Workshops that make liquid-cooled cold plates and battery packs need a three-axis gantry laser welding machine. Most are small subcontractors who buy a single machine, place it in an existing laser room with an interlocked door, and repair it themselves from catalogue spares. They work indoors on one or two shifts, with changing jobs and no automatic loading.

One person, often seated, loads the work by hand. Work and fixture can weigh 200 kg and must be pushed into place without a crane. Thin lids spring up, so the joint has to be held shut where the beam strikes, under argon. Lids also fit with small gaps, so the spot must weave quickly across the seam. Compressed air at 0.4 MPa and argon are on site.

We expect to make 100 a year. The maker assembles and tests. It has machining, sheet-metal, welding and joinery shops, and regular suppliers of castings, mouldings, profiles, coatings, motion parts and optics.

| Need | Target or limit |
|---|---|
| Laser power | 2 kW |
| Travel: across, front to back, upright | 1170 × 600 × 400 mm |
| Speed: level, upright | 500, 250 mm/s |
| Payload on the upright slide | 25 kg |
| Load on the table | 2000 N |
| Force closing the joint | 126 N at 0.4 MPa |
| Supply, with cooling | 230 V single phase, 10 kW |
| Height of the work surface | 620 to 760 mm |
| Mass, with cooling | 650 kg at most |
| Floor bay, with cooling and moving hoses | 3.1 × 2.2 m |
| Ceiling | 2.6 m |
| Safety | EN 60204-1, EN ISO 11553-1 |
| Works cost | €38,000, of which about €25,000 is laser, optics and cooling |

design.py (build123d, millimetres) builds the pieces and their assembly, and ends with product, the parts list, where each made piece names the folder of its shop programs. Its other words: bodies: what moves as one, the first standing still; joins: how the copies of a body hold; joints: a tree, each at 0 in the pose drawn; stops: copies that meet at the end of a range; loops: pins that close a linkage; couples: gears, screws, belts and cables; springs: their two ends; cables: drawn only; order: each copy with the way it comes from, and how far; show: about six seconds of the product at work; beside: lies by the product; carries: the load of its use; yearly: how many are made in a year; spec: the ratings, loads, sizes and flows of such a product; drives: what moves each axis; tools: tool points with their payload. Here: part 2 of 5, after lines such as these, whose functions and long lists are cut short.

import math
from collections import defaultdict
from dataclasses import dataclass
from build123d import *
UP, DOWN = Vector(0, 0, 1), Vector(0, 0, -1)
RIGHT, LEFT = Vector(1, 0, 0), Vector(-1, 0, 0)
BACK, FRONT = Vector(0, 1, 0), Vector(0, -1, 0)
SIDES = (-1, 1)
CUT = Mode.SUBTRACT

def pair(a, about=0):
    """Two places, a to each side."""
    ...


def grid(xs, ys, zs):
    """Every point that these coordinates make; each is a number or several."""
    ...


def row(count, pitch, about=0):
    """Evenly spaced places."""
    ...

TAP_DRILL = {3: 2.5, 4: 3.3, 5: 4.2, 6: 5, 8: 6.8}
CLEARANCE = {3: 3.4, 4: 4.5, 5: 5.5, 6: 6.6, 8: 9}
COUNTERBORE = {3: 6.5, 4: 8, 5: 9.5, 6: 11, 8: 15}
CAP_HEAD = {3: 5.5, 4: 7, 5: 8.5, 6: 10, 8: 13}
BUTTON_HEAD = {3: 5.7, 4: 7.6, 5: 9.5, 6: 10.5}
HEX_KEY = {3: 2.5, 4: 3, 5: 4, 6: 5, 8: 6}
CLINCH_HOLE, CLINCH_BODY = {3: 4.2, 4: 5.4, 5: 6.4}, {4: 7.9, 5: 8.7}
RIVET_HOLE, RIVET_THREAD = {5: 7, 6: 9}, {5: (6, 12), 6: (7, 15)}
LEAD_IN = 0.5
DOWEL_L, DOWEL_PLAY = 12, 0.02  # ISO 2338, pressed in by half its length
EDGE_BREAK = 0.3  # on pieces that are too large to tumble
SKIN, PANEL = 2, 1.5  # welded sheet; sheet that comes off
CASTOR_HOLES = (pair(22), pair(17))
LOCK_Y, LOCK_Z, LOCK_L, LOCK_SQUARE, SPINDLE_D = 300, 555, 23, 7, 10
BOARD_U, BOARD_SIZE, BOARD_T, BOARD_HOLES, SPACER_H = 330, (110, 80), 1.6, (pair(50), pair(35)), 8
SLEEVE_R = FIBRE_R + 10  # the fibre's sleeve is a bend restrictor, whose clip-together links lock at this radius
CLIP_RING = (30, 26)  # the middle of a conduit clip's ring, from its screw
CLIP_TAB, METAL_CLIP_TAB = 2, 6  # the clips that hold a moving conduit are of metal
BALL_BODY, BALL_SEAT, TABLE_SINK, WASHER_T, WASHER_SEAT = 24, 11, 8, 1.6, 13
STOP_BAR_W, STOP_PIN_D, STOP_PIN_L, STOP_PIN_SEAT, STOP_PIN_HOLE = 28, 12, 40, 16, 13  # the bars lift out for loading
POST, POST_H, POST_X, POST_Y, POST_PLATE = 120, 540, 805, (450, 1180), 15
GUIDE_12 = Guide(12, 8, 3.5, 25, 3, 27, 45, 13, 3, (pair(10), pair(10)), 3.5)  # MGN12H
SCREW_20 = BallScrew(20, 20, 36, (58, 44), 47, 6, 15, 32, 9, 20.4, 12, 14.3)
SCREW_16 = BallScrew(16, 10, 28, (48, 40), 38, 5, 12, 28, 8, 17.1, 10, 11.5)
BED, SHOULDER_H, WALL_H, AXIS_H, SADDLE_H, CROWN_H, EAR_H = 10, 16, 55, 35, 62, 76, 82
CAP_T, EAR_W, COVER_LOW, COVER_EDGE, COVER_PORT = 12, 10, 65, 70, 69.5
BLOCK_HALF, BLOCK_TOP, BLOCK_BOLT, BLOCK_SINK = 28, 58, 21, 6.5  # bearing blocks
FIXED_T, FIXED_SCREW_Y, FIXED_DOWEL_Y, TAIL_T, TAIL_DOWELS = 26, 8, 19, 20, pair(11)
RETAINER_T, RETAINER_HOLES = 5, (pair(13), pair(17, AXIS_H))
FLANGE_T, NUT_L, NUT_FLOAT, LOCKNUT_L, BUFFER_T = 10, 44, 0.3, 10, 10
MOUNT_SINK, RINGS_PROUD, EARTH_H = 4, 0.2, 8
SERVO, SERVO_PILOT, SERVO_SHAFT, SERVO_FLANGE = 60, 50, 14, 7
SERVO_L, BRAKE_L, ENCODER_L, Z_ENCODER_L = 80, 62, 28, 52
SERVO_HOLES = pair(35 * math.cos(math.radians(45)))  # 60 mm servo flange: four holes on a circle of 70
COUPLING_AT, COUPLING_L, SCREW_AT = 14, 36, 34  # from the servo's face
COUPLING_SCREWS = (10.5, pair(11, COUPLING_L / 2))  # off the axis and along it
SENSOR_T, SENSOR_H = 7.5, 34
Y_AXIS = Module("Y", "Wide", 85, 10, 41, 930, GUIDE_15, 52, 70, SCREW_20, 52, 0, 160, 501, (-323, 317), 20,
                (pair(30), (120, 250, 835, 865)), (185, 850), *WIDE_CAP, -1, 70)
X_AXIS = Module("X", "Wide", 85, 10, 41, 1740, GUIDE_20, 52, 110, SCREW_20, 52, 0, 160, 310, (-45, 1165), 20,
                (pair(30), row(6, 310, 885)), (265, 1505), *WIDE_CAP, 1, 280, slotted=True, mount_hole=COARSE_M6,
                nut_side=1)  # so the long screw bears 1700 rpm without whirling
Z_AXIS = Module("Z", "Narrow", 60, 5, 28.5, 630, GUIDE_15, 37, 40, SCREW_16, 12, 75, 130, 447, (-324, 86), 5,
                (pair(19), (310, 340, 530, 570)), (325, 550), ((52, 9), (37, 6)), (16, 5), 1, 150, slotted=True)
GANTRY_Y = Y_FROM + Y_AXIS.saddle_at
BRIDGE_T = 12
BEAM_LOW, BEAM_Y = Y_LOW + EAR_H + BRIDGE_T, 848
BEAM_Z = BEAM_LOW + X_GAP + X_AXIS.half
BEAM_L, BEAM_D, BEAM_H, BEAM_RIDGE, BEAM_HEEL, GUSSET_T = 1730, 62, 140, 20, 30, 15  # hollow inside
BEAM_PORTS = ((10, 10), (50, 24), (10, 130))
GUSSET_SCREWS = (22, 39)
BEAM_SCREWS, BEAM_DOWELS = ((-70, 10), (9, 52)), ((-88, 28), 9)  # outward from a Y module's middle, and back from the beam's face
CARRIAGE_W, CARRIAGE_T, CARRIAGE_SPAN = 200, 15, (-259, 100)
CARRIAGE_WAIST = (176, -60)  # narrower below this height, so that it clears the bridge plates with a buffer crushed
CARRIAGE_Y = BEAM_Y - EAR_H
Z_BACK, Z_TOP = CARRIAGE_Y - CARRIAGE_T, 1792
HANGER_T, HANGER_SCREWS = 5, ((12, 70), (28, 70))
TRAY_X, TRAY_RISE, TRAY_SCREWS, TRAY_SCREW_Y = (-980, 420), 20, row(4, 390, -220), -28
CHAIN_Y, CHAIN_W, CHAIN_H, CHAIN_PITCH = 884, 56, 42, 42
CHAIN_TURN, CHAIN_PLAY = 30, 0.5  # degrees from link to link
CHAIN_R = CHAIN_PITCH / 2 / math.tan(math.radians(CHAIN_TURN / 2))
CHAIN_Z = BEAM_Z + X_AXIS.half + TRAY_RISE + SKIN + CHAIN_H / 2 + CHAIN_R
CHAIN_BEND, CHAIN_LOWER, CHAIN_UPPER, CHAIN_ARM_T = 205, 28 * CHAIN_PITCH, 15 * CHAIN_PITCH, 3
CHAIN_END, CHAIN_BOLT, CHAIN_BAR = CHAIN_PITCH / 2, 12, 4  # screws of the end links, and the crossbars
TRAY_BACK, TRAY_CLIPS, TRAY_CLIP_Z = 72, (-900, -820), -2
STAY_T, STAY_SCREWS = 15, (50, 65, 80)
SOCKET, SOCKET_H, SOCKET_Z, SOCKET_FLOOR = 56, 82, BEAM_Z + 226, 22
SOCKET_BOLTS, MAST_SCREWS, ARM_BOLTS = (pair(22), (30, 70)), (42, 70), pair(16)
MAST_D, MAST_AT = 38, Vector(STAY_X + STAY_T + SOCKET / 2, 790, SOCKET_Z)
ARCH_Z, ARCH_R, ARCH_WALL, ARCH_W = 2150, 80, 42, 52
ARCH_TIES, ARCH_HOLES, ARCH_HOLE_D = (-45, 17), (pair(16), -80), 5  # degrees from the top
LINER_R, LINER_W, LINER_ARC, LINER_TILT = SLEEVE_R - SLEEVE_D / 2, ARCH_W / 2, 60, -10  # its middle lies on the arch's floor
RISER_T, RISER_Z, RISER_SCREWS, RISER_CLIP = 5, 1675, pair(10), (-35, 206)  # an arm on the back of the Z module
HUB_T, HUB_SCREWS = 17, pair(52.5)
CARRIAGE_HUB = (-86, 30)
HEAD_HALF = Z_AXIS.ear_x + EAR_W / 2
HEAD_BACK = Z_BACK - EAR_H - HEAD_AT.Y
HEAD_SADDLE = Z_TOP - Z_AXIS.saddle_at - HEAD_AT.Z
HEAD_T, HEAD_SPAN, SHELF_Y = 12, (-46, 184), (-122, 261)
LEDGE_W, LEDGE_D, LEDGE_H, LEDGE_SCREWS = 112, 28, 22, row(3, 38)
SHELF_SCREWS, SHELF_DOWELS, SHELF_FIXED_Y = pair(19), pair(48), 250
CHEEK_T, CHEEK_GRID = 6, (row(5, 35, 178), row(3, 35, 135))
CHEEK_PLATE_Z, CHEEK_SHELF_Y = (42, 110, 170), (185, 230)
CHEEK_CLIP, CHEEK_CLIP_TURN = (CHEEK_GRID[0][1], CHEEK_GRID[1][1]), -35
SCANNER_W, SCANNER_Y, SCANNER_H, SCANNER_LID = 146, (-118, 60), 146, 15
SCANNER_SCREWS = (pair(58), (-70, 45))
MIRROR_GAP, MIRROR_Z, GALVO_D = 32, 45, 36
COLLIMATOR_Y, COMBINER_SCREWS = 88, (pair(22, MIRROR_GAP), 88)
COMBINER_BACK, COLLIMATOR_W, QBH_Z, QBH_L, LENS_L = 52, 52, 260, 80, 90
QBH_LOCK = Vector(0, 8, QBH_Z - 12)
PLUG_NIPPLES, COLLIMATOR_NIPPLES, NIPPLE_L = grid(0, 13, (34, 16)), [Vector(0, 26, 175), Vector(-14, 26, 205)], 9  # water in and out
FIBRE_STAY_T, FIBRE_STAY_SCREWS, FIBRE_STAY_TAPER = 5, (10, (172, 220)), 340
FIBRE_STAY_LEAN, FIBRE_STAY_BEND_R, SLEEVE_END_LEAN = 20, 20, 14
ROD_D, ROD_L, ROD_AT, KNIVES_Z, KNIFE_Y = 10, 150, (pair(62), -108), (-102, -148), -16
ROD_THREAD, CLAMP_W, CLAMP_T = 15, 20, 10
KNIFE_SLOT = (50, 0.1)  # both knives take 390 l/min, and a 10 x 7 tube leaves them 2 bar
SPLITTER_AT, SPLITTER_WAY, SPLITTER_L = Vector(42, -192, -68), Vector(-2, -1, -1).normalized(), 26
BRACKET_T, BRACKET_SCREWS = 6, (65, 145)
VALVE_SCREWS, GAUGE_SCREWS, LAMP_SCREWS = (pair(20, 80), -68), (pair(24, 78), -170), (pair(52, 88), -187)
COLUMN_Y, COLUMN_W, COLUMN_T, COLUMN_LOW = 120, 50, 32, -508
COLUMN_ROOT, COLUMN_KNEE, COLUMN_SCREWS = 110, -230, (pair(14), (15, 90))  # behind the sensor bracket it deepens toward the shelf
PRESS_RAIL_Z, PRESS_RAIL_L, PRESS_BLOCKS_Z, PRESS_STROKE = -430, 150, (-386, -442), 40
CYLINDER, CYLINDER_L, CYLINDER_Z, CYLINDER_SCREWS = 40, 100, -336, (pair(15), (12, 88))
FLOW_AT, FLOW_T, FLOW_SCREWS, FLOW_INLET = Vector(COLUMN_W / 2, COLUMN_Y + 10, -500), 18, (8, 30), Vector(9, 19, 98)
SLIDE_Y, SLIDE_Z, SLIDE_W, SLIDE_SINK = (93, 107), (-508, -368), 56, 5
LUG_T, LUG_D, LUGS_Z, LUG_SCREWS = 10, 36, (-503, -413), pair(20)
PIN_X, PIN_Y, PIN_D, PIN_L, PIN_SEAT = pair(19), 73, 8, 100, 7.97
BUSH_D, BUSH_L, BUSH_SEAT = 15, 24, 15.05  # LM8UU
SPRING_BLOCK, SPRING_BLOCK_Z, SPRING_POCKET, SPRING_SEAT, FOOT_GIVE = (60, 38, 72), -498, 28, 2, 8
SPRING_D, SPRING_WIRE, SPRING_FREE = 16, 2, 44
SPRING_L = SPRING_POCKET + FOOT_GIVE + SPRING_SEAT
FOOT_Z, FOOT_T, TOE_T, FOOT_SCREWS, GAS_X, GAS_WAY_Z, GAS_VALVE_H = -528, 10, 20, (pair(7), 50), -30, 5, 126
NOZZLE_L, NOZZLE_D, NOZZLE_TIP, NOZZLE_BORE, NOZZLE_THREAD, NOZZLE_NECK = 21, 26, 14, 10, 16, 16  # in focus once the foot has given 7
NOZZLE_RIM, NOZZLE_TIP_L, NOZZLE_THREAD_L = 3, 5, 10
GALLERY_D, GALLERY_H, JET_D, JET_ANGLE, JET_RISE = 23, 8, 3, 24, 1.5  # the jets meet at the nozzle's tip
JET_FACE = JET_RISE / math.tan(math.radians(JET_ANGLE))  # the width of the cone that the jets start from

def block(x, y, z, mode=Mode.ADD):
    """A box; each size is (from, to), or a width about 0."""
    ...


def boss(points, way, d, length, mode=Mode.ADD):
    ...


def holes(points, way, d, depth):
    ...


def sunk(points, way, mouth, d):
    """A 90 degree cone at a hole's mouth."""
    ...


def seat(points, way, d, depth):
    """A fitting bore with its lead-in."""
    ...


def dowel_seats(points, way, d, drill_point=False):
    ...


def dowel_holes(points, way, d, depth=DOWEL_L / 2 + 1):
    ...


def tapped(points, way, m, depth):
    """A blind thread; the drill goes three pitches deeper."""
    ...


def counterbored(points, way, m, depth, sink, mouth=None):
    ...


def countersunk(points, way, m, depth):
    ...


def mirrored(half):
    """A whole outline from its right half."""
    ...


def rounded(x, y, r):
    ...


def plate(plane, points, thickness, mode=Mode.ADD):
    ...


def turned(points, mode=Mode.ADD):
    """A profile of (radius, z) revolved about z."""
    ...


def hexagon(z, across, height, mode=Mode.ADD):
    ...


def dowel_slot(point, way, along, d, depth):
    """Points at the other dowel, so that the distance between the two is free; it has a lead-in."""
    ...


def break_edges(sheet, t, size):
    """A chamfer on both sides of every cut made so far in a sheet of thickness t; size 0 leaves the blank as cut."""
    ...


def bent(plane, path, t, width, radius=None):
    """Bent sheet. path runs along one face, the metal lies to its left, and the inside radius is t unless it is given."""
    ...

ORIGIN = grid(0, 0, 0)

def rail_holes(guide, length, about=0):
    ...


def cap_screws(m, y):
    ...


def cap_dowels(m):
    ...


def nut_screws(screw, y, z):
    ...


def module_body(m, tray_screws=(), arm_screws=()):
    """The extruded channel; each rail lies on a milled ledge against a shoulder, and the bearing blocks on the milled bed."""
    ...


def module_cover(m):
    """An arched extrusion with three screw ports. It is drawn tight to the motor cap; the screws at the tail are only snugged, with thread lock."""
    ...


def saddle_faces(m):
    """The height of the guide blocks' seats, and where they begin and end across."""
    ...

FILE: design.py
def saddle(m):
    """Lies on four blocks and reaches round the cover with two ears. The nut in its keel is tightened once it has found the screw's line."""
    (on_blocks, keel, side), ear = saddle_faces(m), m.half + 1
    section = [(keel, BED + 4), (keel, on_blocks), (side, on_blocks), (side, WALL_H + 1), (ear + EAR_W, WALL_H + 1),
               (ear + EAR_W, EAR_H), (ear, EAR_H), (ear, SADDLE_H)]
    end = -m.saddle_l / 2
    with BuildPart() as slide:
        plate(Plane.XZ.offset(end), mirrored(section), m.saddle_l)
        holes(grid(0, end, AXIS_H), BACK, m.screw.d + 3, m.saddle_l)
        seat(grid(0, end, AXIS_H), BACK, m.screw.nut_d + NUT_FLOAT, NUT_L + 1)
        tapped(nut_screws(m.screw, end, AXIS_H), BACK, m.screw.m, 12)
        counterbored([b + p for b in m.blocks for p in grid(*m.guide.holes, SADDLE_H)], DOWN, m.guide.m, SADDLE_H - on_blocks, m.saddle_sink)
        tapped(grid(*m.ear_screws, EAR_H), DOWN, 5, 13)
        dowel_seats(grid(m.ear_dowels[0], -abs(m.ear_dowels[1]), EAR_H), DOWN, 5)
    return slide.part


def end_cap(m, for_motor):
    """Lies between y = -CAP_T and 0."""
    with BuildPart() as cap:
        with BuildSketch(Plane.XZ):
            with BuildLine():
                ThreePointArc((-m.half, COVER_EDGE), (0, CROWN_H + 1), (m.half, COVER_EDGE))
                Polyline((m.half, COVER_EDGE), (m.half, 0), (-m.half, 0), (-m.half, COVER_EDGE))
            make_face()
        extrude(amount=CAP_T, dir=FRONT)
        holes(cap_screws(m, 0), FRONT, CLEARANCE[4], CAP_T)
        holes(grid(m.cover_screws, 0, COVER_PORT), FRONT, CLEARANCE[3], CAP_T)
        if for_motor:
            seat(grid(0, -CAP_T, AXIS_H), BACK, SERVO_PILOT, CAP_T)
            holes([p + UP * AXIS_H for p in grid(SERVO_HOLES, 0, SERVO_HOLES)], FRONT, 5, CAP_T)
            holes(cap_dowels(m), FRONT, 5 + DOWEL_PLAY, CAP_T)
    return cap.part


def fixed_block(screw):
    """The pair of angular-contact bearings stands proud of its face, so that the retainer clamps them to the shoulder."""
    with BuildPart() as housing:
        block(2 * BLOCK_HALF, (RINGS_PROUD, FIXED_T), (BED, BLOCK_TOP))
        holes(grid(0, 0, AXIS_H), BACK, screw.bearing_d - 7, FIXED_T)
        seat(grid(0, RINGS_PROUD, AXIS_H), BACK, screw.bearing_d, 2 * screw.bearing_w - RINGS_PROUD)
        tapped(grid(RETAINER_HOLES[0], RINGS_PROUD, RETAINER_HOLES[1]), BACK, 4, 9)
        counterbored(grid(pair(BLOCK_BOLT), FIXED_SCREW_Y, BLOCK_TOP), DOWN, 5, BLOCK_TOP - BED, BLOCK_SINK)
        dowel_holes(grid(pair(BLOCK_BOLT), FIXED_DOWEL_Y, BED), UP, 6)
    return housing.part


def tail_block(screw):
    """The tail bearing floats in its bore."""
    with BuildPart() as housing:
        block(2 * BLOCK_HALF, (0, TAIL_T), (BED, BLOCK_TOP))
        holes(grid(0, 0, AXIS_H), BACK, screw.bearing_d - 7, TAIL_T)
        seat(grid(0, TAIL_T, AXIS_H), FRONT, screw.bearing_d, screw.bearing_w + 4)
        counterbored(grid(pair(BLOCK_BOLT), TAIL_T / 2, BLOCK_TOP), DOWN, 5, BLOCK_TOP - BED, BLOCK_SINK)
        dowel_holes(grid(TAIL_DOWELS, TAIL_T / 2, BED), UP, 5)
    return housing.part


def make_bearing_retainer():
    with BuildPart() as retainer:
        plate(Plane.XZ, rounded(42, pair(23, AXIS_H), 3), RETAINER_T)
        holes(grid(0, 0, AXIS_H), FRONT, 25, RETAINER_T)
        countersunk(grid(RETAINER_HOLES[0], -RETAINER_T, RETAINER_HOLES[1]), BACK, 4, RETAINER_T)
    return retainer.part


def make_coupling_housing():
    """Between the Z servo and its cap; a window lies in line with each of the coupling's screws."""
    length = Z_AXIS.housing
    with BuildPart() as housing:
        plate(Plane.XY, rounded(SERVO, SERVO, 3), length)
        boss(grid(0, 0, length), UP, SERVO_PILOT - 0.05, 3)
        holes(ORIGIN, UP, 38, length + 3)
        seat(ORIGIN, UP, SERVO_PILOT, 4)
        holes(grid(SERVO_HOLES, SERVO_HOLES, 0), UP, CLEARANCE[6], length)
        holes([p + UP * COUPLING_AT for p in grid(COUPLING_SCREWS[0], -SERVO / 2, COUPLING_SCREWS[1])], BACK, 12, SERVO / 2)
    return housing.part


def make_y_body():
    return module_body(Y_AXIS)


def make_x_body():
    return module_body(X_AXIS, [x + X_AXIS.length / 2 for x in TRAY_SCREWS])


def make_z_body():
    return module_body(Z_AXIS, arm_screws=grid(RISER_SCREWS, Z_TOP - RISER_Z, 0))


def make_y_cover():
    return module_cover(Y_AXIS)


def make_x_cover():
    return module_cover(X_AXIS)


def make_z_cover():
    return module_cover(Z_AXIS)


def make_y_saddle():
    return saddle(Y_AXIS)


def make_x_saddle():
    return saddle(X_AXIS)


def make_z_saddle():
    return saddle(Z_AXIS)


def make_wide_motor_cap():
    return end_cap(Y_AXIS, True)


def make_wide_end_cap():
    return end_cap(Y_AXIS, False)


def make_narrow_motor_cap():
    return end_cap(Z_AXIS, True)


def make_narrow_end_cap():
    return end_cap(Z_AXIS, False)


def make_wide_fixed_block():
    return fixed_block(SCREW_20)


def make_narrow_fixed_block():
    return fixed_block(SCREW_16)


def make_wide_tail_block():
    return tail_block(SCREW_20)


def make_narrow_tail_block():
    return tail_block(SCREW_16)


# ---------------------------------------------------------------- gantry
def bridge_screws(z):
    """Up into the beam and its gusset, on the right bridge plate."""
    under_beam = grid(*BEAM_SCREWS, z) + grid((BEAM_L + GUSSET_T) / 2 - POST_X, GUSSET_SCREWS, z)
    return [p + BACK * (BEAM_Y - GANTRY_Y) for p in under_beam]


def bridge_dowels(z):
    return [p + BACK * (BEAM_Y - GANTRY_Y) for p in grid(*BEAM_DOWELS, z)]


def bridge_ear_screws():
    """Down into the saddle's ears, wherever the beam leaves them free."""
    return [p for p in grid(*Y_AXIS.ear_screws, BRIDGE_T) if p.X > 0 or p.Y < BEAM_Y - GANTRY_Y]


def at_end(side, points):
    """Points that are given outward from a Y module's middle."""
    return [Vector(side * (POST_X + p.X), p.Y, p.Z) for p in points]


def make_bridge_plate():
    """On the saddle and under the beam, one dowel places it and a second, in a slot, squares it."""
    inner, outer = bridge_dowels(BRIDGE_T)
    inner_ear, outer_ear = grid(*Y_AXIS.ear_dowels, 0)
    with BuildPart() as bridge:
        plate(Plane.XY, rounded(2 * Y_AXIS.ear_x + 14, Y_AXIS.saddle_l, 2), BRIDGE_T)
        countersunk(bridge_ear_screws(), DOWN, 5, BRIDGE_T)
        dowel_holes([outer_ear], UP, 5, BRIDGE_T)
        dowel_slot(inner_ear, UP, RIGHT, 5, BRIDGE_T)
        counterbored(bridge_screws(0), UP, 6, BRIDGE_T, BLOCK_SINK)
        dowel_holes([inner + DOWN * BRIDGE_T], UP, 6, BRIDGE_T)
        sunk([inner], DOWN, 6 + DOWEL_PLAY + 2 * LEAD_IN, 6 + DOWEL_PLAY)
        dowel_slot(outer, DOWN, RIGHT, 6, BRIDGE_T)
    return bridge.part


def make_left_bridge_plate():
    right = make_bridge_plate()
    with BuildPart() as bridge:
        mirror(right, Plane.YZ)
    return bridge.part


def wedge():
    return [(0, 0), (BEAM_D, 0), (BEAM_D, BEAM_HEEL), (BEAM_RIDGE, BEAM_H), (0, BEAM_H)]


def make_cross_beam():
    """A closed wedge behind the X module, which takes the twist of the overhung head."""
    xs, ys = X_AXIS.mounts
    with BuildPart() as beam:
        end = Plane.YZ.offset(-BEAM_L / 2)
        plate(end, wedge(), BEAM_L)
        plate(end, [(9, 22, 2), (17, 22, 2), (17, 5, 2), (43, 5, 2), (43, 31, 2), (56, 31, 2), (21, 123, 2), (9, 123, 2)], BEAM_L, CUT)
        holes(grid([y - X_AXIS.length / 2 for y in ys], 0, [BEAM_Z - BEAM_LOW + x for x in xs]), BACK, 6, 9)
        seat(grid([y - X_AXIS.length / 2 for y in X_AXIS.pins], 0, BEAM_Z - BEAM_LOW), BACK, 6, 9)
        for side in SIDES:
            tapped([Vector(side * BEAM_L / 2, *port) for port in BEAM_PORTS], LEFT * side, 6, 17)
            tapped(at_end(side, grid(*BEAM_SCREWS, 0)), UP, 6, 16)
            dowel_seats(at_end(side, grid(*BEAM_DOWELS, 0)), UP, 6, drill_point=True)
    return beam.part


def make_beam_gusset():
    with BuildPart() as gusset:
        plate(Plane.YZ.offset(-GUSSET_T / 2), wedge(), GUSSET_T)
        holes([Vector(-GUSSET_T / 2, *port) for port in BEAM_PORTS], RIGHT, CLEARANCE[6], GUSSET_T)
        holes([Vector(-GUSSET_T / 2, *at) for at in HANGER_SCREWS], RIGHT, 5, GUSSET_T)
        tapped(grid(0, GUSSET_SCREWS, 0), UP, 6, 16)
    return gusset.part


def make_cable_hanger():
    """A slotted tab behind the beam's right end."""
    z = HANGER_SCREWS[0][1]
    with BuildPart() as hanger:
        bent(Plane.XY, [(HANGER_T, 4), (HANGER_T, 140), (-34, 140)], HANGER_T, pair(17, z))
        holes([Vector(0, *at) for at in HANGER_SCREWS], RIGHT, CLEARANCE[5], HANGER_T)
        plate(Plane.YZ, rounded((96, 118), pair(10, z), 3), HANGER_T, CUT)
    return hanger.part


def make_chain_tray(edge=EDGE_BREAK):
    middle, back = sum(TRAY_X) / 2, TRAY_BACK
    with BuildPart() as tray:
        bent(Plane.YZ, [(-40, 0), (0, 0), (0, TRAY_RISE), (back, TRAY_RISE), (back, TRAY_RISE - 36)], SKIN, TRAY_X[1] - TRAY_X[0])
        break_edges(tray, SKIN, edge)
        holes(grid([x - middle for x in TRAY_SCREWS], TRAY_SCREW_Y, 0), UP, CLEARANCE[5], SKIN)
        holes(grid(CHAIN_BEND - CHAIN_LOWER + CHAIN_END - middle, pair(CHAIN_BOLT, CHAIN_Y - BEAM_Y), TRAY_RISE), UP, CLINCH_HOLE[5], SKIN)
        holes(grid([x - middle for x in TRAY_CLIPS], back, TRAY_CLIP_Z), BACK, CLINCH_HOLE[5], SKIN)
    return tray.part


def make_carriage_plate():
    xs, ys = Z_AXIS.mounts
    (low, top), wide, narrow, waist = CARRIAGE_SPAN, CARRIAGE_W / 2, CARRIAGE_WAIST[0] / 2, CARRIAGE_WAIST[1]
    with BuildPart() as carriage:
        plate(Plane.XZ, mirrored([(narrow, low, 2), (narrow, waist, 8), (wide, waist + wide - narrow, 8), (wide, top, 2)]), CARRIAGE_T)
        holes(grid(X_AXIS.ear_dowels[1], 0, X_AXIS.ear_dowels[0]), FRONT, 5 + DOWEL_PLAY, CARRIAGE_T)
        dowel_seats(grid(0, -CARRIAGE_T, [Z_TOP - y - BEAM_Z for y in Z_AXIS.pins]), BACK, 6)
        countersunk(grid(X_AXIS.ear_screws[1], -CARRIAGE_T, X_AXIS.ear_screws[0]), BACK, 5, CARRIAGE_T)
        holes(grid(xs, 0, [Z_TOP - y - BEAM_Z for y in ys]), FRONT, 6, CARRIAGE_T)
        holes(grid(CARRIAGE_HUB[0], 0, [CARRIAGE_HUB[1] + z for z in HUB_SCREWS]), FRONT, 4, CARRIAGE_T)
        tapped(grid(CARRIAGE_W / 2, -CARRIAGE_T / 2, STAY_SCREWS), LEFT, 6, 12)
    return carriage.part


def make_riser_arm():
    """Reaches back over the beam; its clip takes the weight and the drag of the fibre's loop."""
    x, y = RISER_CLIP
    with BuildPart() as arm:
        bent(Plane.XY, [(x, y + CLIP_RING[0]), (x, 0), (RISER_SCREWS[1] + 12, 0)], RISER_T, 30)
        holes(grid(RISER_SCREWS, 0, 0), BACK, CLEARANCE[5], RISER_T)
        holes(grid(x, y, 0), RIGHT, 5, RISER_T)
    return arm.part


def make_mast_stay():
    y, z = MAST_AT.Y - CARRIAGE_Y, SOCKET_Z - BEAM_Z
    with BuildPart() as stay:
        plate(Plane.YZ, [(-32, 40, 2), (2, 40, 2), (2, z - 40, 10), (y + SOCKET / 2, z, 2), (y + SOCKET / 2, z + SOCKET_H, 2), (-20, z + SOCKET_H, 2)], STAY_T)
        holes(grid(0, -CARRIAGE_T / 2, STAY_SCREWS), RIGHT, CLEARANCE[6], STAY_T)
        holes([p + Vector(0, y, z) for p in grid(0, *SOCKET_BOLTS)], RIGHT, CLEARANCE[5], STAY_T)
    return stay.part


def make_mast_socket():
    with BuildPart() as socket:
        plate(Plane.XY, rounded(SOCKET, SOCKET, 2), SOCKET_H)
        seat(grid(0, 0, SOCKET_H), DOWN, MAST_D + 0.4, SOCKET_H - SOCKET_FLOOR)
        tapped(grid(-SOCKET / 2, *SOCKET_BOLTS), RIGHT, 5, 12)
        holes(grid(0, SOCKET / 2, MAST_SCREWS), FRONT, 8, SOCKET / 2)
        tapped(grid(ARM_BOLTS, 0, 0), UP, 5, 11)
    return socket.part


def make_chain_arm():
    rise = CHAIN_Z + CHAIN_R - CHAIN_H / 2 - SOCKET_Z
    y = CHAIN_Y - MAST_AT.Y
    with BuildPart() as arm:
        bent(Plane.YZ, [(y + 30, rise), (SOCKET / 2 + 5, rise), (SOCKET / 2 + 5, 0), (-SOCKET / 2, 0)], CHAIN_ARM_T, SOCKET - 2)
        holes(grid(ARM_BOLTS, 0, 0), DOWN, CLEARANCE[5], CHAIN_ARM_T)
        holes(grid(CHAIN_BEND - CHAIN_UPPER + CHAIN_END - MAST_AT.X, pair(CHAIN_BOLT, y), rise), DOWN, CLINCH_HOLE[5], CHAIN_ARM_T)
    return arm.part


def make_mast():
    """Its top is milled to the arch's radius."""
    centre = ARCH_Z - SOCKET_Z - SOCKET_FLOOR
    with BuildPart() as mast:
        with BuildSketch():
            Circle(MAST_D / 2)
            Circle(MAST_D / 2 - SKIN, mode=CUT)
        extrude(amount=centre + ARCH_R + 1)
        with BuildSketch(Plane.XZ):
            with Locations((0, centre)):
                Rectangle(ARCH_R, 2 * ARCH_R, align=(Align.CENTER, Align.MIN))
                Circle(ARCH_R, mode=CUT)
        extrude(amount=MAST_D, both=True, mode=CUT)
    return mast.part


def half_ring(inner, outer, width):
    with BuildSketch(Plane.XZ) as shape:
        Circle(outer)
        Circle(inner, mode=CUT)
        Rectangle(3 * outer, 2 * outer, align=(Align.CENTER, Align.MAX), mode=CUT)
    extrude(shape.sketch, width / 2, both=True)


def make_arch_floor():
    ys, angle = ARCH_HOLES
    with BuildPart() as floor:
        half_ring(ARCH_R, ARCH_R + SKIN, ARCH_W)
        holes(grid(0, ys, 0), UP.rotate(Axis.Y, angle), ARCH_HOLE_D, 2 * ARCH_R)
    return floor.part


def make_arch_side():
    with BuildPart() as side:
        half_ring(ARCH_R, ARCH_R + ARCH_WALL, SKIN)
    return side.part


def make_arch_liner():
    """In the rear half of the trough, below its rim; it carries the fibre's sleeve over the arch at the full radius"""
    with BuildPart() as liner:
        with BuildSketch(Plane.YZ):
            with Locations((0, LINER_R - SKIN / 2)):
                Rectangle(LINER_W, SKIN)
        revolve(axis=Axis.Y, revolution_arc=LINER_ARC)
    return liner.part


# ---------------------------------------------------------------- head
def make_head_plate():
    with BuildPart() as back:
        block(2 * HEAD_HALF, (-HEAD_T, 0), HEAD_SPAN)
        holes([p + UP * HEAD_SADDLE for p in grid(Z_AXIS.ear_screws[0], 0, Z_AXIS.ear_screws[1])], FRONT, CLEARANCE[5], HEAD_T)
        dowel_holes(grid(Z_AXIS.ear_dowels[0], 0, HEAD_SADDLE - Z_AXIS.ear_dowels[1]), FRONT, 5, HEAD_T)
        countersunk(grid(LEDGE_SCREWS, 0, -HEAD_T - LEDGE_H / 2), FRONT, 5, HEAD_T)
        for side in SIDES:
            tapped(grid(side * HEAD_HALF, -HEAD_T / 2, CHEEK_PLATE_Z), LEFT * side, 5, 12)
    return back.part


def make_head_ledge():
    """The head is set down on its two dowels and screwed from above."""
    back = HEAD_BACK - HEAD_T
    with BuildPart() as ledge:
        block(LEDGE_W, (back - LEDGE_D, back), (-LEDGE_H, 0))
        tapped(grid(LEDGE_SCREWS, back, -LEDGE_H / 2), FRONT, 5, 15)
        tapped(grid(SHELF_SCREWS, SHELF_FIXED_Y, 0), DOWN, 6, 15)
        dowel_seats(grid(SHELF_DOWELS, SHELF_FIXED_Y, 0), DOWN, 6)
    return ledge.part


def make_head_shelf():
    with BuildPart() as shelf:
        block(2 * HEAD_HALF, SHELF_Y, (-HEAD_T, 0))
        holes(ORIGIN, DOWN, 92, HEAD_T)
        holes(grid(*SCANNER_SCREWS, 0) + grid(*COMBINER_SCREWS, 0), DOWN, CLEARANCE[5], HEAD_T)
        countersunk(grid(*ROD_AT, 0), DOWN, 5, HEAD_T)
        countersunk([p + BACK * COLUMN_Y for p in grid(*COLUMN_SCREWS, 0)], DOWN, 8, HEAD_T)
        holes(grid(SHELF_SCREWS, SHELF_FIXED_Y, 0), DOWN, CLEARANCE[6], HEAD_T)
        dowel_holes(grid(SHELF_DOWELS, SHELF_FIXED_Y, -HEAD_T), UP, 6, HEAD_T)
        tapped(grid(HEAD_HALF, BRACKET_SCREWS, -HEAD_T / 2), LEFT, 5, 12)
        for side in SIDES:
            tapped(grid(side * HEAD_HALF, CHEEK_SHELF_Y, -HEAD_T / 2), LEFT * side, 5, 12)
    return shelf.part


def cheek_screws(x):
    return grid(x, HEAD_BACK - HEAD_T / 2, CHEEK_PLATE_Z) + grid(x, CHEEK_SHELF_Y, -HEAD_T / 2)


def make_head_cheek():
    low, top = HEAD_SPAN
    with BuildPart() as cheek:
        plate(Plane.YZ.offset(-CHEEK_T / 2), [(HEAD_BACK, low, 2), (HEAD_BACK, top, 2), (94, top, 3), (94, 86, 3), (170, 86, 6), (170, -16, 3), (235, low, 3)], CHEEK_T)
        holes(cheek_screws(-CHEEK_T / 2), RIGHT, CLEARANCE[5], CHEEK_T)
        holes(grid(-CHEEK_T / 2, *CHEEK_GRID), RIGHT, 4, CHEEK_T)
        holes(grid(-CHEEK_T / 2, *CHEEK_CLIP), RIGHT, 5, CHEEK_T)
    return cheek.part


def make_sensor_bracket():
    with BuildPart() as bracket:
        plate(Plane.YZ, [(52, 0, 2), (160, 0, 2), (160, -196, 3), (26, -196, 3), (26, -40, 3), (52, -24, 3)], BRACKET_T)
        holes(grid(0, BRACKET_SCREWS, -HEAD_T / 2), RIGHT, CLEARANCE[5], BRACKET_T)
        holes(grid(0, *VALVE_SCREWS) + grid(0, *GAUGE_SCREWS), RIGHT, 3, BRACKET_T)
        holes(grid(0, *LAMP_SCREWS), RIGHT, CLEARANCE[4], BRACKET_T)
    return bracket.part


def make_fibre_stay():
    """On the collimator; its top leans over, so that its clip holds the sleeve on the fibre's bend above the plug."""
    y, (low, _) = FIBRE_STAY_SCREWS
    foot, back, way = low - 10, CLIP_RING[0] + 10, UP.rotate(Axis.Y, FIBRE_STAY_LEAN)
    leg = (SLEEVE_R + CLIP_RING[1]) * math.tan(math.radians(FIBRE_STAY_LEAN / 2))
    knee = UP * (QBH_Z + QBH_L + leg)
    top = knee + way * (leg + 10)
    with BuildPart() as stay:
        bent(Plane.XZ, [(0, foot), (0, knee.Z), (top.X, top.Z)], FIBRE_STAY_T, (-back, 0), FIBRE_STAY_BEND_R)
        plate(Plane.YZ, [(y + 16, foot), (back, foot), (back, FIBRE_STAY_TAPER)], -FIBRE_STAY_T, CUT)
        corners = stay.edges().filter_by(lambda edge: abs(edge.length - FIBRE_STAY_T) < 0.001).sort_by(Axis.Z)
        fillet([*corners[:2], *corners[-2:]], 3)
        holes(grid(0, *FIBRE_STAY_SCREWS), LEFT, CLEARANCE[4], FIBRE_STAY_T)
        holes([knee + way * leg + BACK * CLIP_RING[0]], way.cross(BACK), 5, FIBRE_STAY_T)
    return stay.part


def make_knife_rod():
    with BuildPart() as rod:
        boss(ORIGIN, DOWN, ROD_D, ROD_L)
        chamfer(rod.edges().filter_by(GeomType.CIRCLE), LEAD_IN)
        tapped(ORIGIN, DOWN, 5, ROD_THREAD)
    return rod.part


def make_knife_clamp():
    with BuildPart() as clamp:
        plate(Plane.XY.offset(-CLAMP_T / 2), rounded(CLAMP_W, (KNIFE_Y - 8, 12), 2), CLAMP_T)
        seat(grid(0, 0, CLAMP_T / 2), DOWN, ROD_D + 0.2, CLAMP_T)
        holes(grid(0, 12, 0), FRONT, 4, 12)
        holes(grid(-CLAMP_W / 2, KNIFE_Y, 0), RIGHT, CLEARANCE[4], CLAMP_W)
    return clamp.part


def column_back():
    return [(COLUMN_T, COLUMN_LOW), (COLUMN_T, COLUMN_KNEE, 40), (COLUMN_ROOT, -HEAD_T - 30, 10), (COLUMN_ROOT, -HEAD_T)]

def make_press_column():
    """Its root lies between the cheeks' screws, so the press doesn't bend the shelf under the scanner."""
    with BuildPart() as column:
        plate(Plane.YZ.offset(-COLUMN_W / 2), [(0, -HEAD_T), (0, COLUMN_LOW), *column_back()], COLUMN_W)
        tapped(grid(*COLUMN_SCREWS, -HEAD_T), DOWN, 8, 21)
        tapped(grid(0, 0, rail_holes(GUIDE_12, PRESS_RAIL_L, PRESS_RAIL_Z)), BACK, 3, 8)
        tapped([p + UP * CYLINDER_Z for p in grid(CYLINDER_SCREWS[0], 0, CYLINDER_SCREWS[1])], BACK, 4, 12)
        tapped([FLOW_AT + p for p in grid(0, -COLUMN_Y, FLOW_SCREWS)], LEFT, 3, 9)
    return column.part


def slide_screws(y):
    return [p + UP * z for z in PRESS_BLOCKS_Z for p in grid(GUIDE_12.holes[0], y, GUIDE_12.holes[1])]


def make_press_slide():
    front, back = SLIDE_Y
    with BuildPart() as slide:
        block(SLIDE_W, SLIDE_Y, SLIDE_Z)
        counterbored(slide_screws(front), BACK, 3, back - front, SLIDE_SINK)
        counterbored(grid(LUG_SCREWS, back, LUGS_Z), FRONT, 4, back - front, SLIDE_SINK)
        tapped(grid(0, (front + back) / 2, SLIDE_Z[1]), DOWN, 6, 12)
    return slide.part


def make_pin_lug():
    """Holds both guide pins; the upper one seats the spring."""
    back = SLIDE_Y[0] - PIN_Y
    with BuildPart() as lug:
        plate(Plane.XY.offset(-LUG_T / 2), mirrored([(SLIDE_W / 2, back), (SLIDE_W / 2, back - LUG_D, 4)]), LUG_T)
        seat(grid(PIN_X, 0, LUG_T / 2), DOWN, PIN_SEAT, LUG_T)
        holes(grid(0, 0, LUG_T / 2), DOWN, SPRING_D + 2, SPRING_SEAT)
        tapped(grid(LUG_SCREWS, back, 0), FRONT, 4, 9)
    return lug.part


def make_spring_block():
    width, depth, height = SPRING_BLOCK
    with BuildPart() as slider:
        plate(Plane.XY, rounded(width, depth, 2), height)
        seat(grid(PIN_X, 0, height), DOWN, BUSH_SEAT, height)
        sunk(grid(PIN_X, 0, 0), UP, BUSH_SEAT + 2 * LEAD_IN, BUSH_SEAT)
        holes(grid(0, 0, height), DOWN, SPRING_D + 2, SPRING_POCKET)
        tapped(grid(FOOT_SCREWS[0], -depth / 2, FOOT_Z + FOOT_SCREWS[1] - SPRING_BLOCK_Z), BACK, 4, 12)
    return slider.part


def make_press_foot():
    """Shield gas comes down into the lug and crosses to a gallery round the nozzle's neck."""
    back = PIN_Y - SPRING_BLOCK[1] / 2
    with BuildPart() as foot:
        plate(Plane.XY, [(14, back), (-14, back), (-14, 12, 9), (GAS_X - 14, 12, 4), (GAS_X - 14, -14, 4), (14, -14, 4)], TOE_T)
        block(28, (back - FOOT_T, back), (TOE_T, FOOT_SCREWS[1] + 10))
        holes(grid(FOOT_SCREWS[0], back, FOOT_SCREWS[1]), FRONT, CLEARANCE[4], FOOT_T)
        holes(ORIGIN, UP, NOZZLE_THREAD, TOE_T)
        holes(ORIGIN, UP, GALLERY_D, GALLERY_H)
        holes(grid(GAS_X, 0, TOE_T), DOWN, 8, 10)
        holes(grid(GAS_X, 0, TOE_T), DOWN, TAP_DRILL[8], TOE_T - GAS_WAY_Z + 2)
        holes(grid(GAS_X - 14, 0, GAS_WAY_Z), RIGHT, TAP_DRILL[4], 8 - GAS_X)
        holes(grid(GAS_X - 14, 0, GAS_WAY_Z), RIGHT, 4, 7)
    return foot.part


def jets():
    """Where each starts, and the way that it blows."""
    start, way = Vector((NOZZLE_THREAD + JET_FACE) / 2, 0, JET_RISE / 2), DOWN.rotate(Axis.Y, JET_ANGLE)
    return [(start.rotate(Axis.Z, angle), way.rotate(Axis.Z, angle)) for angle in row(4, 90)]


def make_nozzle():
    """Presses the joint shut round the beam. Its rim shuts the gallery, so all gas goes down four jets onto the weld before it leaves by bore and cross hole."""
    bore, neck, tip, rim = NOZZLE_BORE / 2, NOZZLE_THREAD / 2, NOZZLE_TIP / 2, NOZZLE_D / 2
    with BuildPart() as nozzle:
        turned([(bore, -NOZZLE_L), (tip, -NOZZLE_L), (tip, NOZZLE_TIP_L - NOZZLE_L), (rim, -NOZZLE_RIM), (rim, 0), (neck + JET_FACE, 0),
                (neck, JET_RISE), (neck, NOZZLE_NECK - LEAD_IN), (neck - LEAD_IN, NOZZLE_NECK), (bore, NOZZLE_NECK)])
        for start, way in jets():
            holes([start - way], way, JET_D, NOZZLE_L)
        holes(grid(0, -tip, NOZZLE_TIP_L / 2 - NOZZLE_L), BACK, JET_D, NOZZLE_TIP)
    return nozzle.part


def make_foot_spring():
    with BuildPart() as spring:
        boss(ORIGIN, UP, SPRING_D, SPRING_L)
        holes(ORIGIN, UP, SPRING_D - 2 * SPRING_WIRE, SPRING_L)
    return spring.part


# ---------------------------------------------------------------- standard parts
def make_screw(kind, m, length):
    r, tip = m / 2, min(0.12 * m, 0.6)
    shank = [(0, -length), (r - tip, -length), (r, tip - length)]
    with BuildPart() as screw:
        if kind == "Cap":
            head, top = CAP_HEAD[m] / 2, m
            turned([*shank, (r, 0), (head, 0), (head, top), (0, top)])
        elif kind == "Button":
            head, top = BUTTON_HEAD[m] / 2, 0.55 * m
            turned([*shank, (r, 0), (head, 0), (0.9 * head, 0.4 * top), (0.55 * head, top), (0, top)])
        elif kind == "Sunk":
            top = 0
            turned([*shank, (r, -0.62 * m), (1.12 * m, 0), (0, 0)])
        else:
            top = 0
            turned([*shank, (r, 0), (0, 0)])
        hexagon(top, HEX_KEY[m] if kind == "Cap" else (0.5 if kind == "Set" else 0.62) * m, -0.4 * m, CUT)
    return screw.part


def ring(bore, outside, height):
    with BuildPart() as part:
        boss(ORIGIN, UP, outside, height)
        holes(ORIGIN, UP, bore, height)
    return part.part


def nut(thread, across, height):
    with BuildPart() as part:
        hexagon(0, across, height)
        holes(ORIGIN, UP, thread, height)
    return part.part


def pin(d, length):
    with BuildPart() as part:
        boss(ORIGIN, UP, d, length)
        chamfer(part.edges().filter_by(GeomType.CIRCLE), d / 10)
    return part.part


def make_dowel():
    return pin(6, DOWEL_L)


def make_small_dowel():
    return pin(5, DOWEL_L)


def make_guide_pin():
    return pin(PIN_D, PIN_L)


def make_stop_pin():
    return pin(STOP_PIN_D, STOP_PIN_L)


def make_guide_bush():
    return ring(PIN_D + 0.05, BUSH_D, BUSH_L)


def make_weld_nut():
    return nut(16, 24, 13)


def make_foot_nut():
    return nut(16, 24, 8)


def make_control_nut():
    return nut(22, 26, 5)


def make_lock_nut():
    return nut(19, 23, 4)


def make_gland_nut():
    return nut(25, 31, 5)


def clinch_nut(m):
    shank, body = CLINCH_HOLE[m] / 2, CLINCH_BODY[m] / 2
    with BuildPart() as part:
        turned([(m / 2, -0.9), (shank, -0.9), (shank, 0), (body, 0), (body, 2), (m / 2, 2)])
    return part.part


def rivet_nut(m):
    (start, end), r = RIVET_THREAD[m], RIVET_HOLE[m] / 2
    with BuildPart() as part:
        turned([(r - 0.7, 0), (r, 0), (r, -end), (m / 2, -end), (m / 2, -start), (r - 0.7, -start)])
    return part.part


def make_weld_stud():
    with BuildPart() as stud:
        turned([(0, -0.8), (3.25, -0.8), (3.25, 0), (2.5, 0), (2.5, 9.2), (0, 9.2)])
    return stud.part


def cable_bush(d, wall):
    r = d / 2
    with BuildPart() as bush:
        turned([(r - 1.5, -wall), (r + 0.2, -wall), (r + 0.2, 0), (r + 3, 0), (r + 2, 2), (r - 1.5, 2)])
    return bush.part


def make_slot_nut():
    """For an 8 mm slot; z = 0 bears under the lips."""
    with BuildPart() as part:
        plate(Plane.XZ.offset(-8), mirrored([(3.9, 3), (3.9, 0), (9, 0), (9, -2), (5, -6)]), 16)
        holes(grid(0, 0, 3), DOWN, 6, 9)
    return part.part


def make_board_spacer():
    return ring(3, CLINCH_HOLE[3], SPACER_H + SKIN)


def earth_lug(barrel):
    with BuildPart() as part:
        plate(Plane.XY, rounded(10, (-5, 20), 4), 1)
        block(barrel, (9, 20), (0, barrel))
        holes(ORIGIN, UP, 5.3, 1)
    return part.part


# ---------------------------------------------------------------- bought drive parts
def guide_rail(g, length):
    at = grid(0, rail_holes(g, length), g.rail_h)
    w, h = g.rail_w / 2, g.rail_h
    with BuildPart() as rail:
        plate(Plane.XZ.offset(-length / 2), mirrored([(w, 0), (w, 0.4 * h), (w - 1.2, 0.55 * h), (w, 0.7 * h), (w, h)]), length)
        counterbored(at, DOWN, g.m, h, h - g.seat)
    return rail.part


def guide_block(g):
    """With its end seals; z = 0 is the rail's seat."""
    w, h = g.rail_w / 2 + 0.02, g.rail_h
    with BuildPart() as runner:
        block(g.block_w, 0.7 * g.block_l, (g.gap, g.height))
        block(g.block_w - 1, g.block_l, (g.gap, g.height - 1))
        plate(Plane.XZ.offset(-g.block_l / 2), mirrored([(w, 0), (w, 0.4 * h), (w - 1.2, 0.55 * h), (w, 0.7 * h), (w, h + 0.02)]), g.block_l, CUT)
        holes(grid(*g.holes, g.height), DOWN, g.m, g.thread)
    return runner.part


def ball_screw(m):
    """Along z, measured from the module's motor end."""
    s, start, groove = m.screw, m.motor + SCREW_AT, tail_bearing(m) + m.screw.bearing_w
    steps = [(s.stub, start, m.fixed - LOCKNUT_L - 2), (s.journal, m.fixed - LOCKNUT_L - 2, m.fixed + 2 * s.bearing_w),
             (s.d, m.fixed + 2 * s.bearing_w, tail_bearing(m)), (s.journal + 0.006, tail_bearing(m), groove),  # k5
             (s.groove, groove, groove + 1.1), (s.journal, groove + 1.1, m.tail + TAIL_T + 1)]
    with BuildPart() as shaft:
        turned([(0, start), *[(d / 2, z) for d, *ends in steps for z in ends], (0, m.tail + TAIL_T + 1)])
    return shaft.part


def tail_bearing(m):
    return m.tail + TAIL_T - 2 - m.screw.bearing_w


def ball_nut(s):
    """Along y; the flange bears on y = 0."""
    with BuildPart() as part:
        boss(ORIGIN, FRONT, s.flange[0], FLANGE_T)
        block(2 * s.flange[0], 4 * FLANGE_T, s.flange[1], Mode.INTERSECT)
        boss(ORIGIN, BACK, s.nut_d - 0.04, NUT_L)
        holes(grid(0, -FLANGE_T, 0), BACK, s.d + 0.1, FLANGE_T + NUT_L)
        holes(nut_screws(s, 0, 0), FRONT, CLEARANCE[s.m], FLANGE_T)
    return part.part


def bearing_ring(s, inner):
    fit, r = (s.journal / 2, s.ring_d / 2) if inner else (s.bearing_d / 2, s.ring_d / 2 + 0.05)
    middle = s.bearing_w / 2
    with BuildPart() as part:
        turned([(fit, 0), (r, 0), (r, middle - 2), (r - 1.2, middle, 2.4), (r, middle + 2), (r, s.bearing_w), (fit, s.bearing_w)])
    return part.part


def circlip(s):
    with BuildPart() as part:
        boss(ORIGIN, UP, s.groove + 4.4, 1)
        holes(ORIGIN, UP, s.groove, 1)
        block(2, (0, s.groove), (0, 1), CUT)
    return part.part


def locknut(s):
    with BuildPart() as part:
        boss(ORIGIN, DOWN, s.ring_d - 0.5, RETAINER_T + 1)
        hexagon(-RETAINER_T - 1, s.journal + 7, RETAINER_T + 1 - LOCKNUT_L)
        holes(ORIGIN, DOWN, s.journal, LOCKNUT_L)
    return part.part


def coupling(s):
    """Two clamping hubs, and a spacer between two disc packs: it takes 0.15 of offset."""
    hub, middle = 13, COUPLING_L / 2
    packs = [p for z in (hub, COUPLING_L - hub - 2) for p in ((16, z), (13, z), (13, z + 2), (16, z + 2))]
    with BuildPart() as part:
        turned([(SERVO_SHAFT / 2, 0), (16, 0), *packs, (16, COUPLING_L), (s.stub / 2, COUPLING_L), (s.stub / 2, middle), (SERVO_SHAFT / 2, middle)])
        holes(grid(COUPLING_SCREWS[0], -16, COUPLING_SCREWS[1]), BACK, 6, 10)
    return part.part


def buffer(s):
    return ring(s.d + 3, s.nut_d - 1, BUFFER_T)


def screw_heads(points, way):
    """A bought unit's own M3 screws, in their counterbores."""
    holes(points, way, COUNTERBORE[3], 3)
    boss([p + way * 0.5 for p in points], way, CAP_HEAD[3], 2.5)
    holes(points, way, HEX_KEY[3], 2)


def servo_section(inset=0):
    """The motor's square, with its corners cut back for the screws."""
    a, b = SERVO / 2 - inset, SERVO / 2 - 11 - inset
    return mirrored([(b, -a), (b, -b, 4), (a, -b), (a, b), (b, b, 4), (b, a)])


def make_servo_stator():
    """The flange's face is z = 0 and the shaft points to +z."""
    with BuildPart() as case:
        plate(Plane.XY, rounded(SERVO, SERVO, 3), -SERVO_FLANGE)
        plate(Plane.XY, servo_section(), -SERVO_L)
        for z in (-20, 14 - SERVO_L):  # seams between the stack and its end shields
            block(SERVO, SERVO, (z - 1, z), CUT)
            plate(Plane.XY.offset(z), servo_section(0.6), -1)
        boss(ORIGIN, UP, SERVO_PILOT - 0.04, 3)
        block(22, (SERVO / 2, SERVO / 2 + 14), (-SERVO_L + 4, -SERVO_L + 28))  # power socket
        holes(grid(SERVO_HOLES, SERVO_HOLES, 0), DOWN, CLEARANCE[5], SERVO_FLANGE)
        holes(grid(0, 0, 3), DOWN, SERVO_SHAFT + 0.1, SERVO_L + 3)
        holes(grid(0, 0, -14), DOWN, 31, SERVO_L - 26)
    return case.part


def make_servo_rotor():
    with BuildPart() as rotor:
        boss(grid(0, 0, 30), DOWN, SERVO_SHAFT, SERVO_L + 29)
        boss(grid(0, 0, -14.1), DOWN, 30, SERVO_L - 26.2)
    return rotor.part


def encoder(length):
    with BuildPart() as cover:
        plate(Plane.XY, servo_section(), -length)
        block(18, (SERVO / 2, SERVO / 2 + 12), (-24, -4))  # encoder socket
        block(24, 18, (-length, 0.5 - length), CUT)
        screw_heads([Vector(s * 24, -s * 13, -length) for s in SIDES], UP)
    return cover.part


def make_servo_brake():
    with BuildPart() as brake:
        plate(Plane.XY, servo_section(), -BRAKE_L)
        block(16, (SERVO / 2, SERVO / 2 + 12), (-40, -22))  # brake socket
    return brake.part


def make_axis_sensor():
    """Looks up at the saddle's ear."""
    with BuildPart() as sensor:
        block(SENSOR_T, 10, (-7, WALL_H - 0.5 - SENSOR_H))
        holes(grid(-SENSOR_T / 2, 0, 0), RIGHT, CLEARANCE[3], SENSOR_T)
    return sensor.part


def chain_link(crossbars=SIDES):
    """From its eyes at the origin to its pins on +x. The cheeks butt when the chain is straight, and again at its full bend toward +z."""
    h, w, play = CHAIN_H / 2, CHAIN_W / 2, 0.1
    notch = h * math.tan(math.radians(CHAIN_TURN / 2)) + play
    cheek = [(play, -h), (CHAIN_PITCH - play, -h), (CHAIN_PITCH - play, 0), (CHAIN_PITCH - notch, h), (notch, h), (play, 0)]
    with BuildPart() as link:
        for side in SIDES:
            plate(Plane.XZ.offset(-side * w), cheek, 5 * side)
            for x, own, other in ((0, w, w - 2.6), (CHAIN_PITCH, w - 2.6, w)):
                holes(grid(x, side * (other + play), 0), FRONT * side, 30.4, 2.6)
                boss(grid(x, side * own, 0), FRONT * side, 30, 2.4)
            holes(grid(0, side * w, 0), FRONT * side, 10.2, 5)
            boss(grid(CHAIN_PITCH, side * w, 0), FRONT * side, 10, 5)
        for side in crossbars:
            block(pair(10, CHAIN_END), CHAIN_W, (side * (h - CHAIN_BAR), side * h))
        if crossbars != SIDES:
            holes(grid(CHAIN_END, pair(CHAIN_BOLT), h), DOWN, CLEARANCE[5], CHAIN_H)
    return link.part


def conduit_clip(d, tab=CLIP_TAB):
    """Grips a conduit along y; its upper half opens on a hinge and shuts with a catch. The screw passes through its tab."""
    x, z = CLIP_RING
    with BuildPart() as clip:
        block((-8, x), 16, (0, tab))
        block(pair(8, x), 16, (0, z))
        boss(grid(x, -8, z), BACK, d + 6, 16)
        boss(grid(x - d / 2 - 3, -8, z), BACK, 5, 16)
        block((x, x + d / 2 + 6), 16, pair(4, z))
        holes(grid(x, -8, z), BACK, d, 16)
        block((x, x + d / 2 + 4.5), 16, pair(0.25, z), CUT)
        holes(ORIGIN, UP, CLEARANCE[6], tab)
    return clip.part


def make_arch_tie():
    """Round the arch's trough; it keeps both sleeves in."""
    half, t = ARCH_W / 2 + SKIN, 1.2
    with BuildPart() as tie:
        plate(Plane.YZ.offset(-2), rounded(2 * (half + t), (ARCH_R - t, ARCH_R + ARCH_WALL + t), t), 4)
        block(7, (half, half + 5), pair(3.5, ARCH_R + ARCH_WALL / 2))
        block(7, 2 * half, (ARCH_R, ARCH_R + ARCH_WALL), CUT)
    return tie.part


def make_sensor_hub():
    with BuildPart() as hub:
        plate(Plane.XY, rounded(26, 120, 4), HUB_T)
        boss(grid(0, row(6, 15), HUB_T), UP, 9, 5)
        holes(grid(0, HUB_SCREWS, 0), UP, CLEARANCE[4], HUB_T)
    return hub.part


# ---------------------------------------------------------------- bought parts of the head
def make_scanner_housing():
    front, back = SCANNER_Y
    with BuildPart() as case:
        plate(Plane.XY, rounded(SCANNER_W, SCANNER_Y, 3), SCANNER_H)
        block(SCANNER_W - 10, (front + 5, back - 5), (12, SCANNER_H), CUT)
        block((MIRROR_GAP - 24, SCANNER_W / 2 - 5), 48, (MIRROR_Z + 30, MIRROR_Z + 55))  # galvanometer seats
        block(48, (-70, -46), (12, MIRROR_Z + 24))
        holes(grid(MIRROR_GAP, 0, MIRROR_Z + 30), UP, GALVO_D, 25)
        holes(grid(0, -46, MIRROR_Z), FRONT, GALVO_D, 24)
        holes(ORIGIN, UP, 85, 12)  # lens thread M85 x 1
        holes(grid(MIRROR_GAP, back, MIRROR_Z), FRONT, 22, 5)
        holes(grid(*SCANNER_SCREWS, 0), UP, 5, 10)
    return case.part


def make_scanner_lid():
    with BuildPart() as lid:
        plate(Plane.XY, rounded(SCANNER_W, SCANNER_Y, 3), SCANNER_LID)
        chamfer(lid.edges().group_by(Axis.Z)[-1], 1.5)
        screw_heads(grid(pair(SCANNER_W / 2 - 7), (SCANNER_Y[0] + 7, SCANNER_Y[1] - 7), SCANNER_LID), DOWN)
    return lid.part


def make_scanner_plug():
    with BuildPart() as plug:
        plate(Plane.YZ.offset(-8), mirrored([(27, 0), (27, 22), (10, 42)]), 16)
        boss(grid(0, pair(23), 20), UP, 5, 22)
    return plug.part


def make_galvo_driver():
    with BuildPart() as card:
        block((0, 6), 130, 100)
        for y in pair(32):
            block((6, 16), pair(22, y), 60)
    return card.part


def make_galvo_stator():
    """The mirror's middle is the origin."""
    with BuildPart() as case:
        boss(grid(0, 0, 28), UP, GALVO_D, 66)
        holes(grid(0, 0, 28), UP, 8.1, 52)
    return case.part


def make_galvo_mirror():
    with BuildPart() as rotor:
        plate(Plane.XZ.offset(-1.5), rounded(34, 28, 8), 3)
        boss(grid(0, 0, 12), UP, 8, 67.9)
    return rotor.part


def make_field_lens():
    with BuildPart() as lens:
        turned([(0, 10), (42.5, 10), (42.5, 0), (45, 0), (45, -32), (60, -32), (60, -46), (58, -46), (58, -LENS_L), (0, -LENS_L)])
    return lens.part


def make_cover_glass():
    with BuildPart() as holder:
        turned([(0, 0), (61, 0), (61, -12), (52, -12), (52, -5), (0, -5)])
    return holder.part


def nipples(points):
    """For a 6 mm water hose."""
    boss(points, BACK, 8, NIPPLE_L)
    holes(points, BACK, 4, NIPPLE_L)


def make_beam_combiner():
    """Turns the collimated beam into the scanner and lets the camera look along it."""
    with BuildPart() as body:
        block(74, (SCANNER_Y[1] - COLLIMATOR_Y, COMBINER_BACK), (0, 158))
        plate(Plane.XY.offset(158), rounded(COLLIMATOR_W, COLLIMATOR_W, 5), 72)
        nipples(COLLIMATOR_NIPPLES)
        holes(grid(-COLLIMATOR_W / 2, *FIBRE_STAY_SCREWS), RIGHT, 4, 8)
        boss(grid(37, 12, MIRROR_Z), RIGHT, 76, 10)
        boss(grid(47, 12, MIRROR_Z), RIGHT, 56, 8)
        boss([Vector(47, 12, MIRROR_Z) + (UP * 33).rotate(Axis.X, 60 * k) for k in range(6)], RIGHT, 6, 3)
        boss(grid(0, 0, QBH_Z), DOWN, 34, 30)  # QBH socket
        holes(grid(0, 0, QBH_Z), DOWN, 16, 30)
        holes([QBH_LOCK + FRONT], BACK, 4, 10)
        holes(grid(0, COMBINER_BACK, MIRROR_Z), FRONT, 25.4, 6)  # C mount
        holes(grid([x - MIRROR_GAP for x in COMBINER_SCREWS[0]], 0, 0), UP, 5, 10)
    return body.part


def make_fibre_plug():
    with BuildPart() as plug:
        turned([(0, -28), (8, -28), (8, 0), (14, 0), (14, 45), (10, 50), (10, QBH_L), (0, QBH_L)])
        nipples(PLUG_NIPPLES)
    return plug.part


def make_camera():
    with BuildPart() as camera:
        boss(ORIGIN, DOWN, 25.4, 4)
        boss(ORIGIN, UP, 32, 50)
        block(29, 29, (50, 85))
    return camera.part


def make_air_knife():
    length = 2 * ROD_AT[0][1] - CLAMP_W
    with BuildPart() as knife:
        block(length, (-10, 12), 12)
        block(KNIFE_SLOT[0], (0, 12), KNIFE_SLOT[1], CUT)
        block(KNIFE_SLOT[0], (0, 10), 5, CUT)
        boss(grid(0, -10, 0), FRONT, 11, 20)
        holes(grid(0, -30, 0), BACK, 4, 32)
        for side in SIDES:
            holes(grid(side * length / 2, 0, 0), LEFT * side, 4, 12)
    return knife.part


def make_air_splitter():
    with BuildPart() as splitter:
        boss(ORIGIN, UP, 17, 14)
        boss(grid(pair(4.5), 0, 10), UP, 10, SPLITTER_L - 10)
        holes(ORIGIN, UP, 10, 12)
        holes(grid(pair(4.5), 0, 11), UP, 6, SPLITTER_L)
    return splitter.part


def make_press_valve():
    with BuildPart() as valve:
        block((0, 18), (-45, 25), 44)
        block((0, 22), (25, 58), 30)
        boss(grid(9, (-30, -10, 10), -22), DOWN, 11, 10)
        holes(grid(0, pair(20), 0), RIGHT, CLEARANCE[3], 18)
    return valve.part


def make_height_sensor():
    with BuildPart() as gauge:
        plate(Plane.YZ, rounded(60, (-30, 10), 3), 18)
        block((3, 15), 40, (-30, -29), CUT)
        holes(grid(0, pair(24), 0), RIGHT, CLEARANCE[3], 18)
    return gauge.part


def make_lamp():
    with BuildPart() as lamp:
        plate(Plane.YZ, rounded((-50, 150), (-30, 9), 4), -30)
        block((-26, -4), (-42, 142), (-30, -28), CUT)
        holes(grid(0, LAMP_SCREWS[0], 0), LEFT, 4, 8)
    return lamp.part


def make_cylinder_body():
    """The rod leaves at z = 0; two elbows on the right, two reed switches on the left."""
    with BuildPart() as body:
        plate(Plane.XY, rounded(CYLINDER, CYLINDER, 2), CYLINDER_L)
        for z in (25, 75):
            boss(grid(CYLINDER / 2, 0, z), RIGHT, 10, 14)
            block((-CYLINDER / 2 - 4, -CYLINDER / 2), 6, pair(11, z))
        holes(ORIGIN, UP, 10.1, 25)
        holes(grid(0, 0, 25), UP, 20, PRESS_STROKE + 10)
        holes(grid(CYLINDER_SCREWS[0], -CYLINDER / 2, CYLINDER_SCREWS[1]), BACK, CLEARANCE[4], CYLINDER)
    return body.part


def make_cylinder_rod():
    end = SLIDE_Z[1] - CYLINDER_Z
    with BuildPart() as rod:
        turned([(0, end - 10), (3, end - 10), (3, end), (5, end), (5, 25 + PRESS_STROKE), (9.95, 25 + PRESS_STROKE), (9.95, 35 + PRESS_STROKE), (0, 35 + PRESS_STROKE)])
    return rod.part


def make_flow_control():
    """Two throttles in one block, for the press's way down and its way up."""
    with BuildPart() as body:
        plate(Plane.YZ, rounded((-6, 28), (0, 40), 2), FLOW_T)
        boss(grid(FLOW_INLET.X, 28, FLOW_SCREWS), BACK, 9, 6)
        holes(grid(0, 0, FLOW_SCREWS), RIGHT, CLEARANCE[3], FLOW_T)
    return body.part


def make_hose_coupling():
    with BuildPart() as sleeve:
        turned([(0, 0), (8.5, 0), (8.5, -16), (7, -18), (8.5, -20), (8.5, -40), (6, -44), (6, 40 - FLOW_INLET.Z), (0, 40 - FLOW_INLET.Z)])
    return sleeve.part


def make_gas_valve():
    """A needle valve on a stem, with a push-in fitting on top."""
    with BuildPart() as valve:
        turned([(2, -8), (4, -8), (4, 0), (7, 0), (7, 50), (13, 54), (13, 92), (8, 96), (8, 112), (10, 112), (10, GAS_VALVE_H), (2, GAS_VALVE_H)])
        hexagon(0, 15, 8)
        holes(ORIGIN, UP, 4, 8)
        boss(grid(0, -10, 73), FRONT, 14, 16)
    return valve.part


# ---------------------------------------------------------------- bought parts of the cabinet
def make_ball_unit():
    r = (BALL_BODY + 0.1) / 2  # tight in its seat
    with BuildPart() as unit:
        turned([(0, 1 - BALL_SEAT), (r - 1, 1 - BALL_SEAT), (r, 2 - BALL_SEAT), (r, 0), (18, 0), (18, 2), (13, 3), (9, 8), (0, 8)])
        with Locations((0, 0, 5.5)):
            Sphere(7.5)
    return unit.part


def make_levelling_foot():
    with BuildPart() as foot:
        turned([(0, 0), (30, 0), (33, 4), (33, 14), (25, 21), (12, 24), (8, 24), (8, 100), (0, 100)])
        hexagon(22, 19, 9)
    return foot.part


def make_castor():
    """Hangs clear of the floor once the feet are down."""
    with BuildPart() as castor:
        plate(Plane.XY, rounded(58, 48, 5), -2)
        boss(grid(0, 0, -2), DOWN, 32, 6)
        plate(Plane.YZ.offset(-15), [(14, -8), (-14, -8), (-28, -38, 3), (-14, -42, 3)], 30)
        boss(grid(-13, -20, -34), RIGHT, 46, 26)
        holes(grid(*CASTOR_HOLES, 0), DOWN, CLEARANCE[6], 2)
    return castor.part


def quarter_pocket(top, depth):
    """The bore of a spindle whose peg turns from +y to +x."""
    holes(grid(0, 0, top), DOWN, SPINDLE_D + 0.1, depth)
    block((-1.5, 8.5), (-1.5, 8.5), (top - 3, top), CUT)


def quarter_spindle(top, length):
    boss(grid(0, 0, top + 0.1), DOWN, SPINDLE_D, length + 0.1)
    block(3, (0, 8), (top - 2.5, top + 0.1))


def make_door_lock():
    with BuildPart() as barrel:
        turned([(0, 0.1 - LOCK_L), (9.5, 0.1 - LOCK_L), (9.5, 0), (14, 0), (13, 5), (0, 5)])
        quarter_pocket(5, LOCK_L + 5)
    return barrel.part
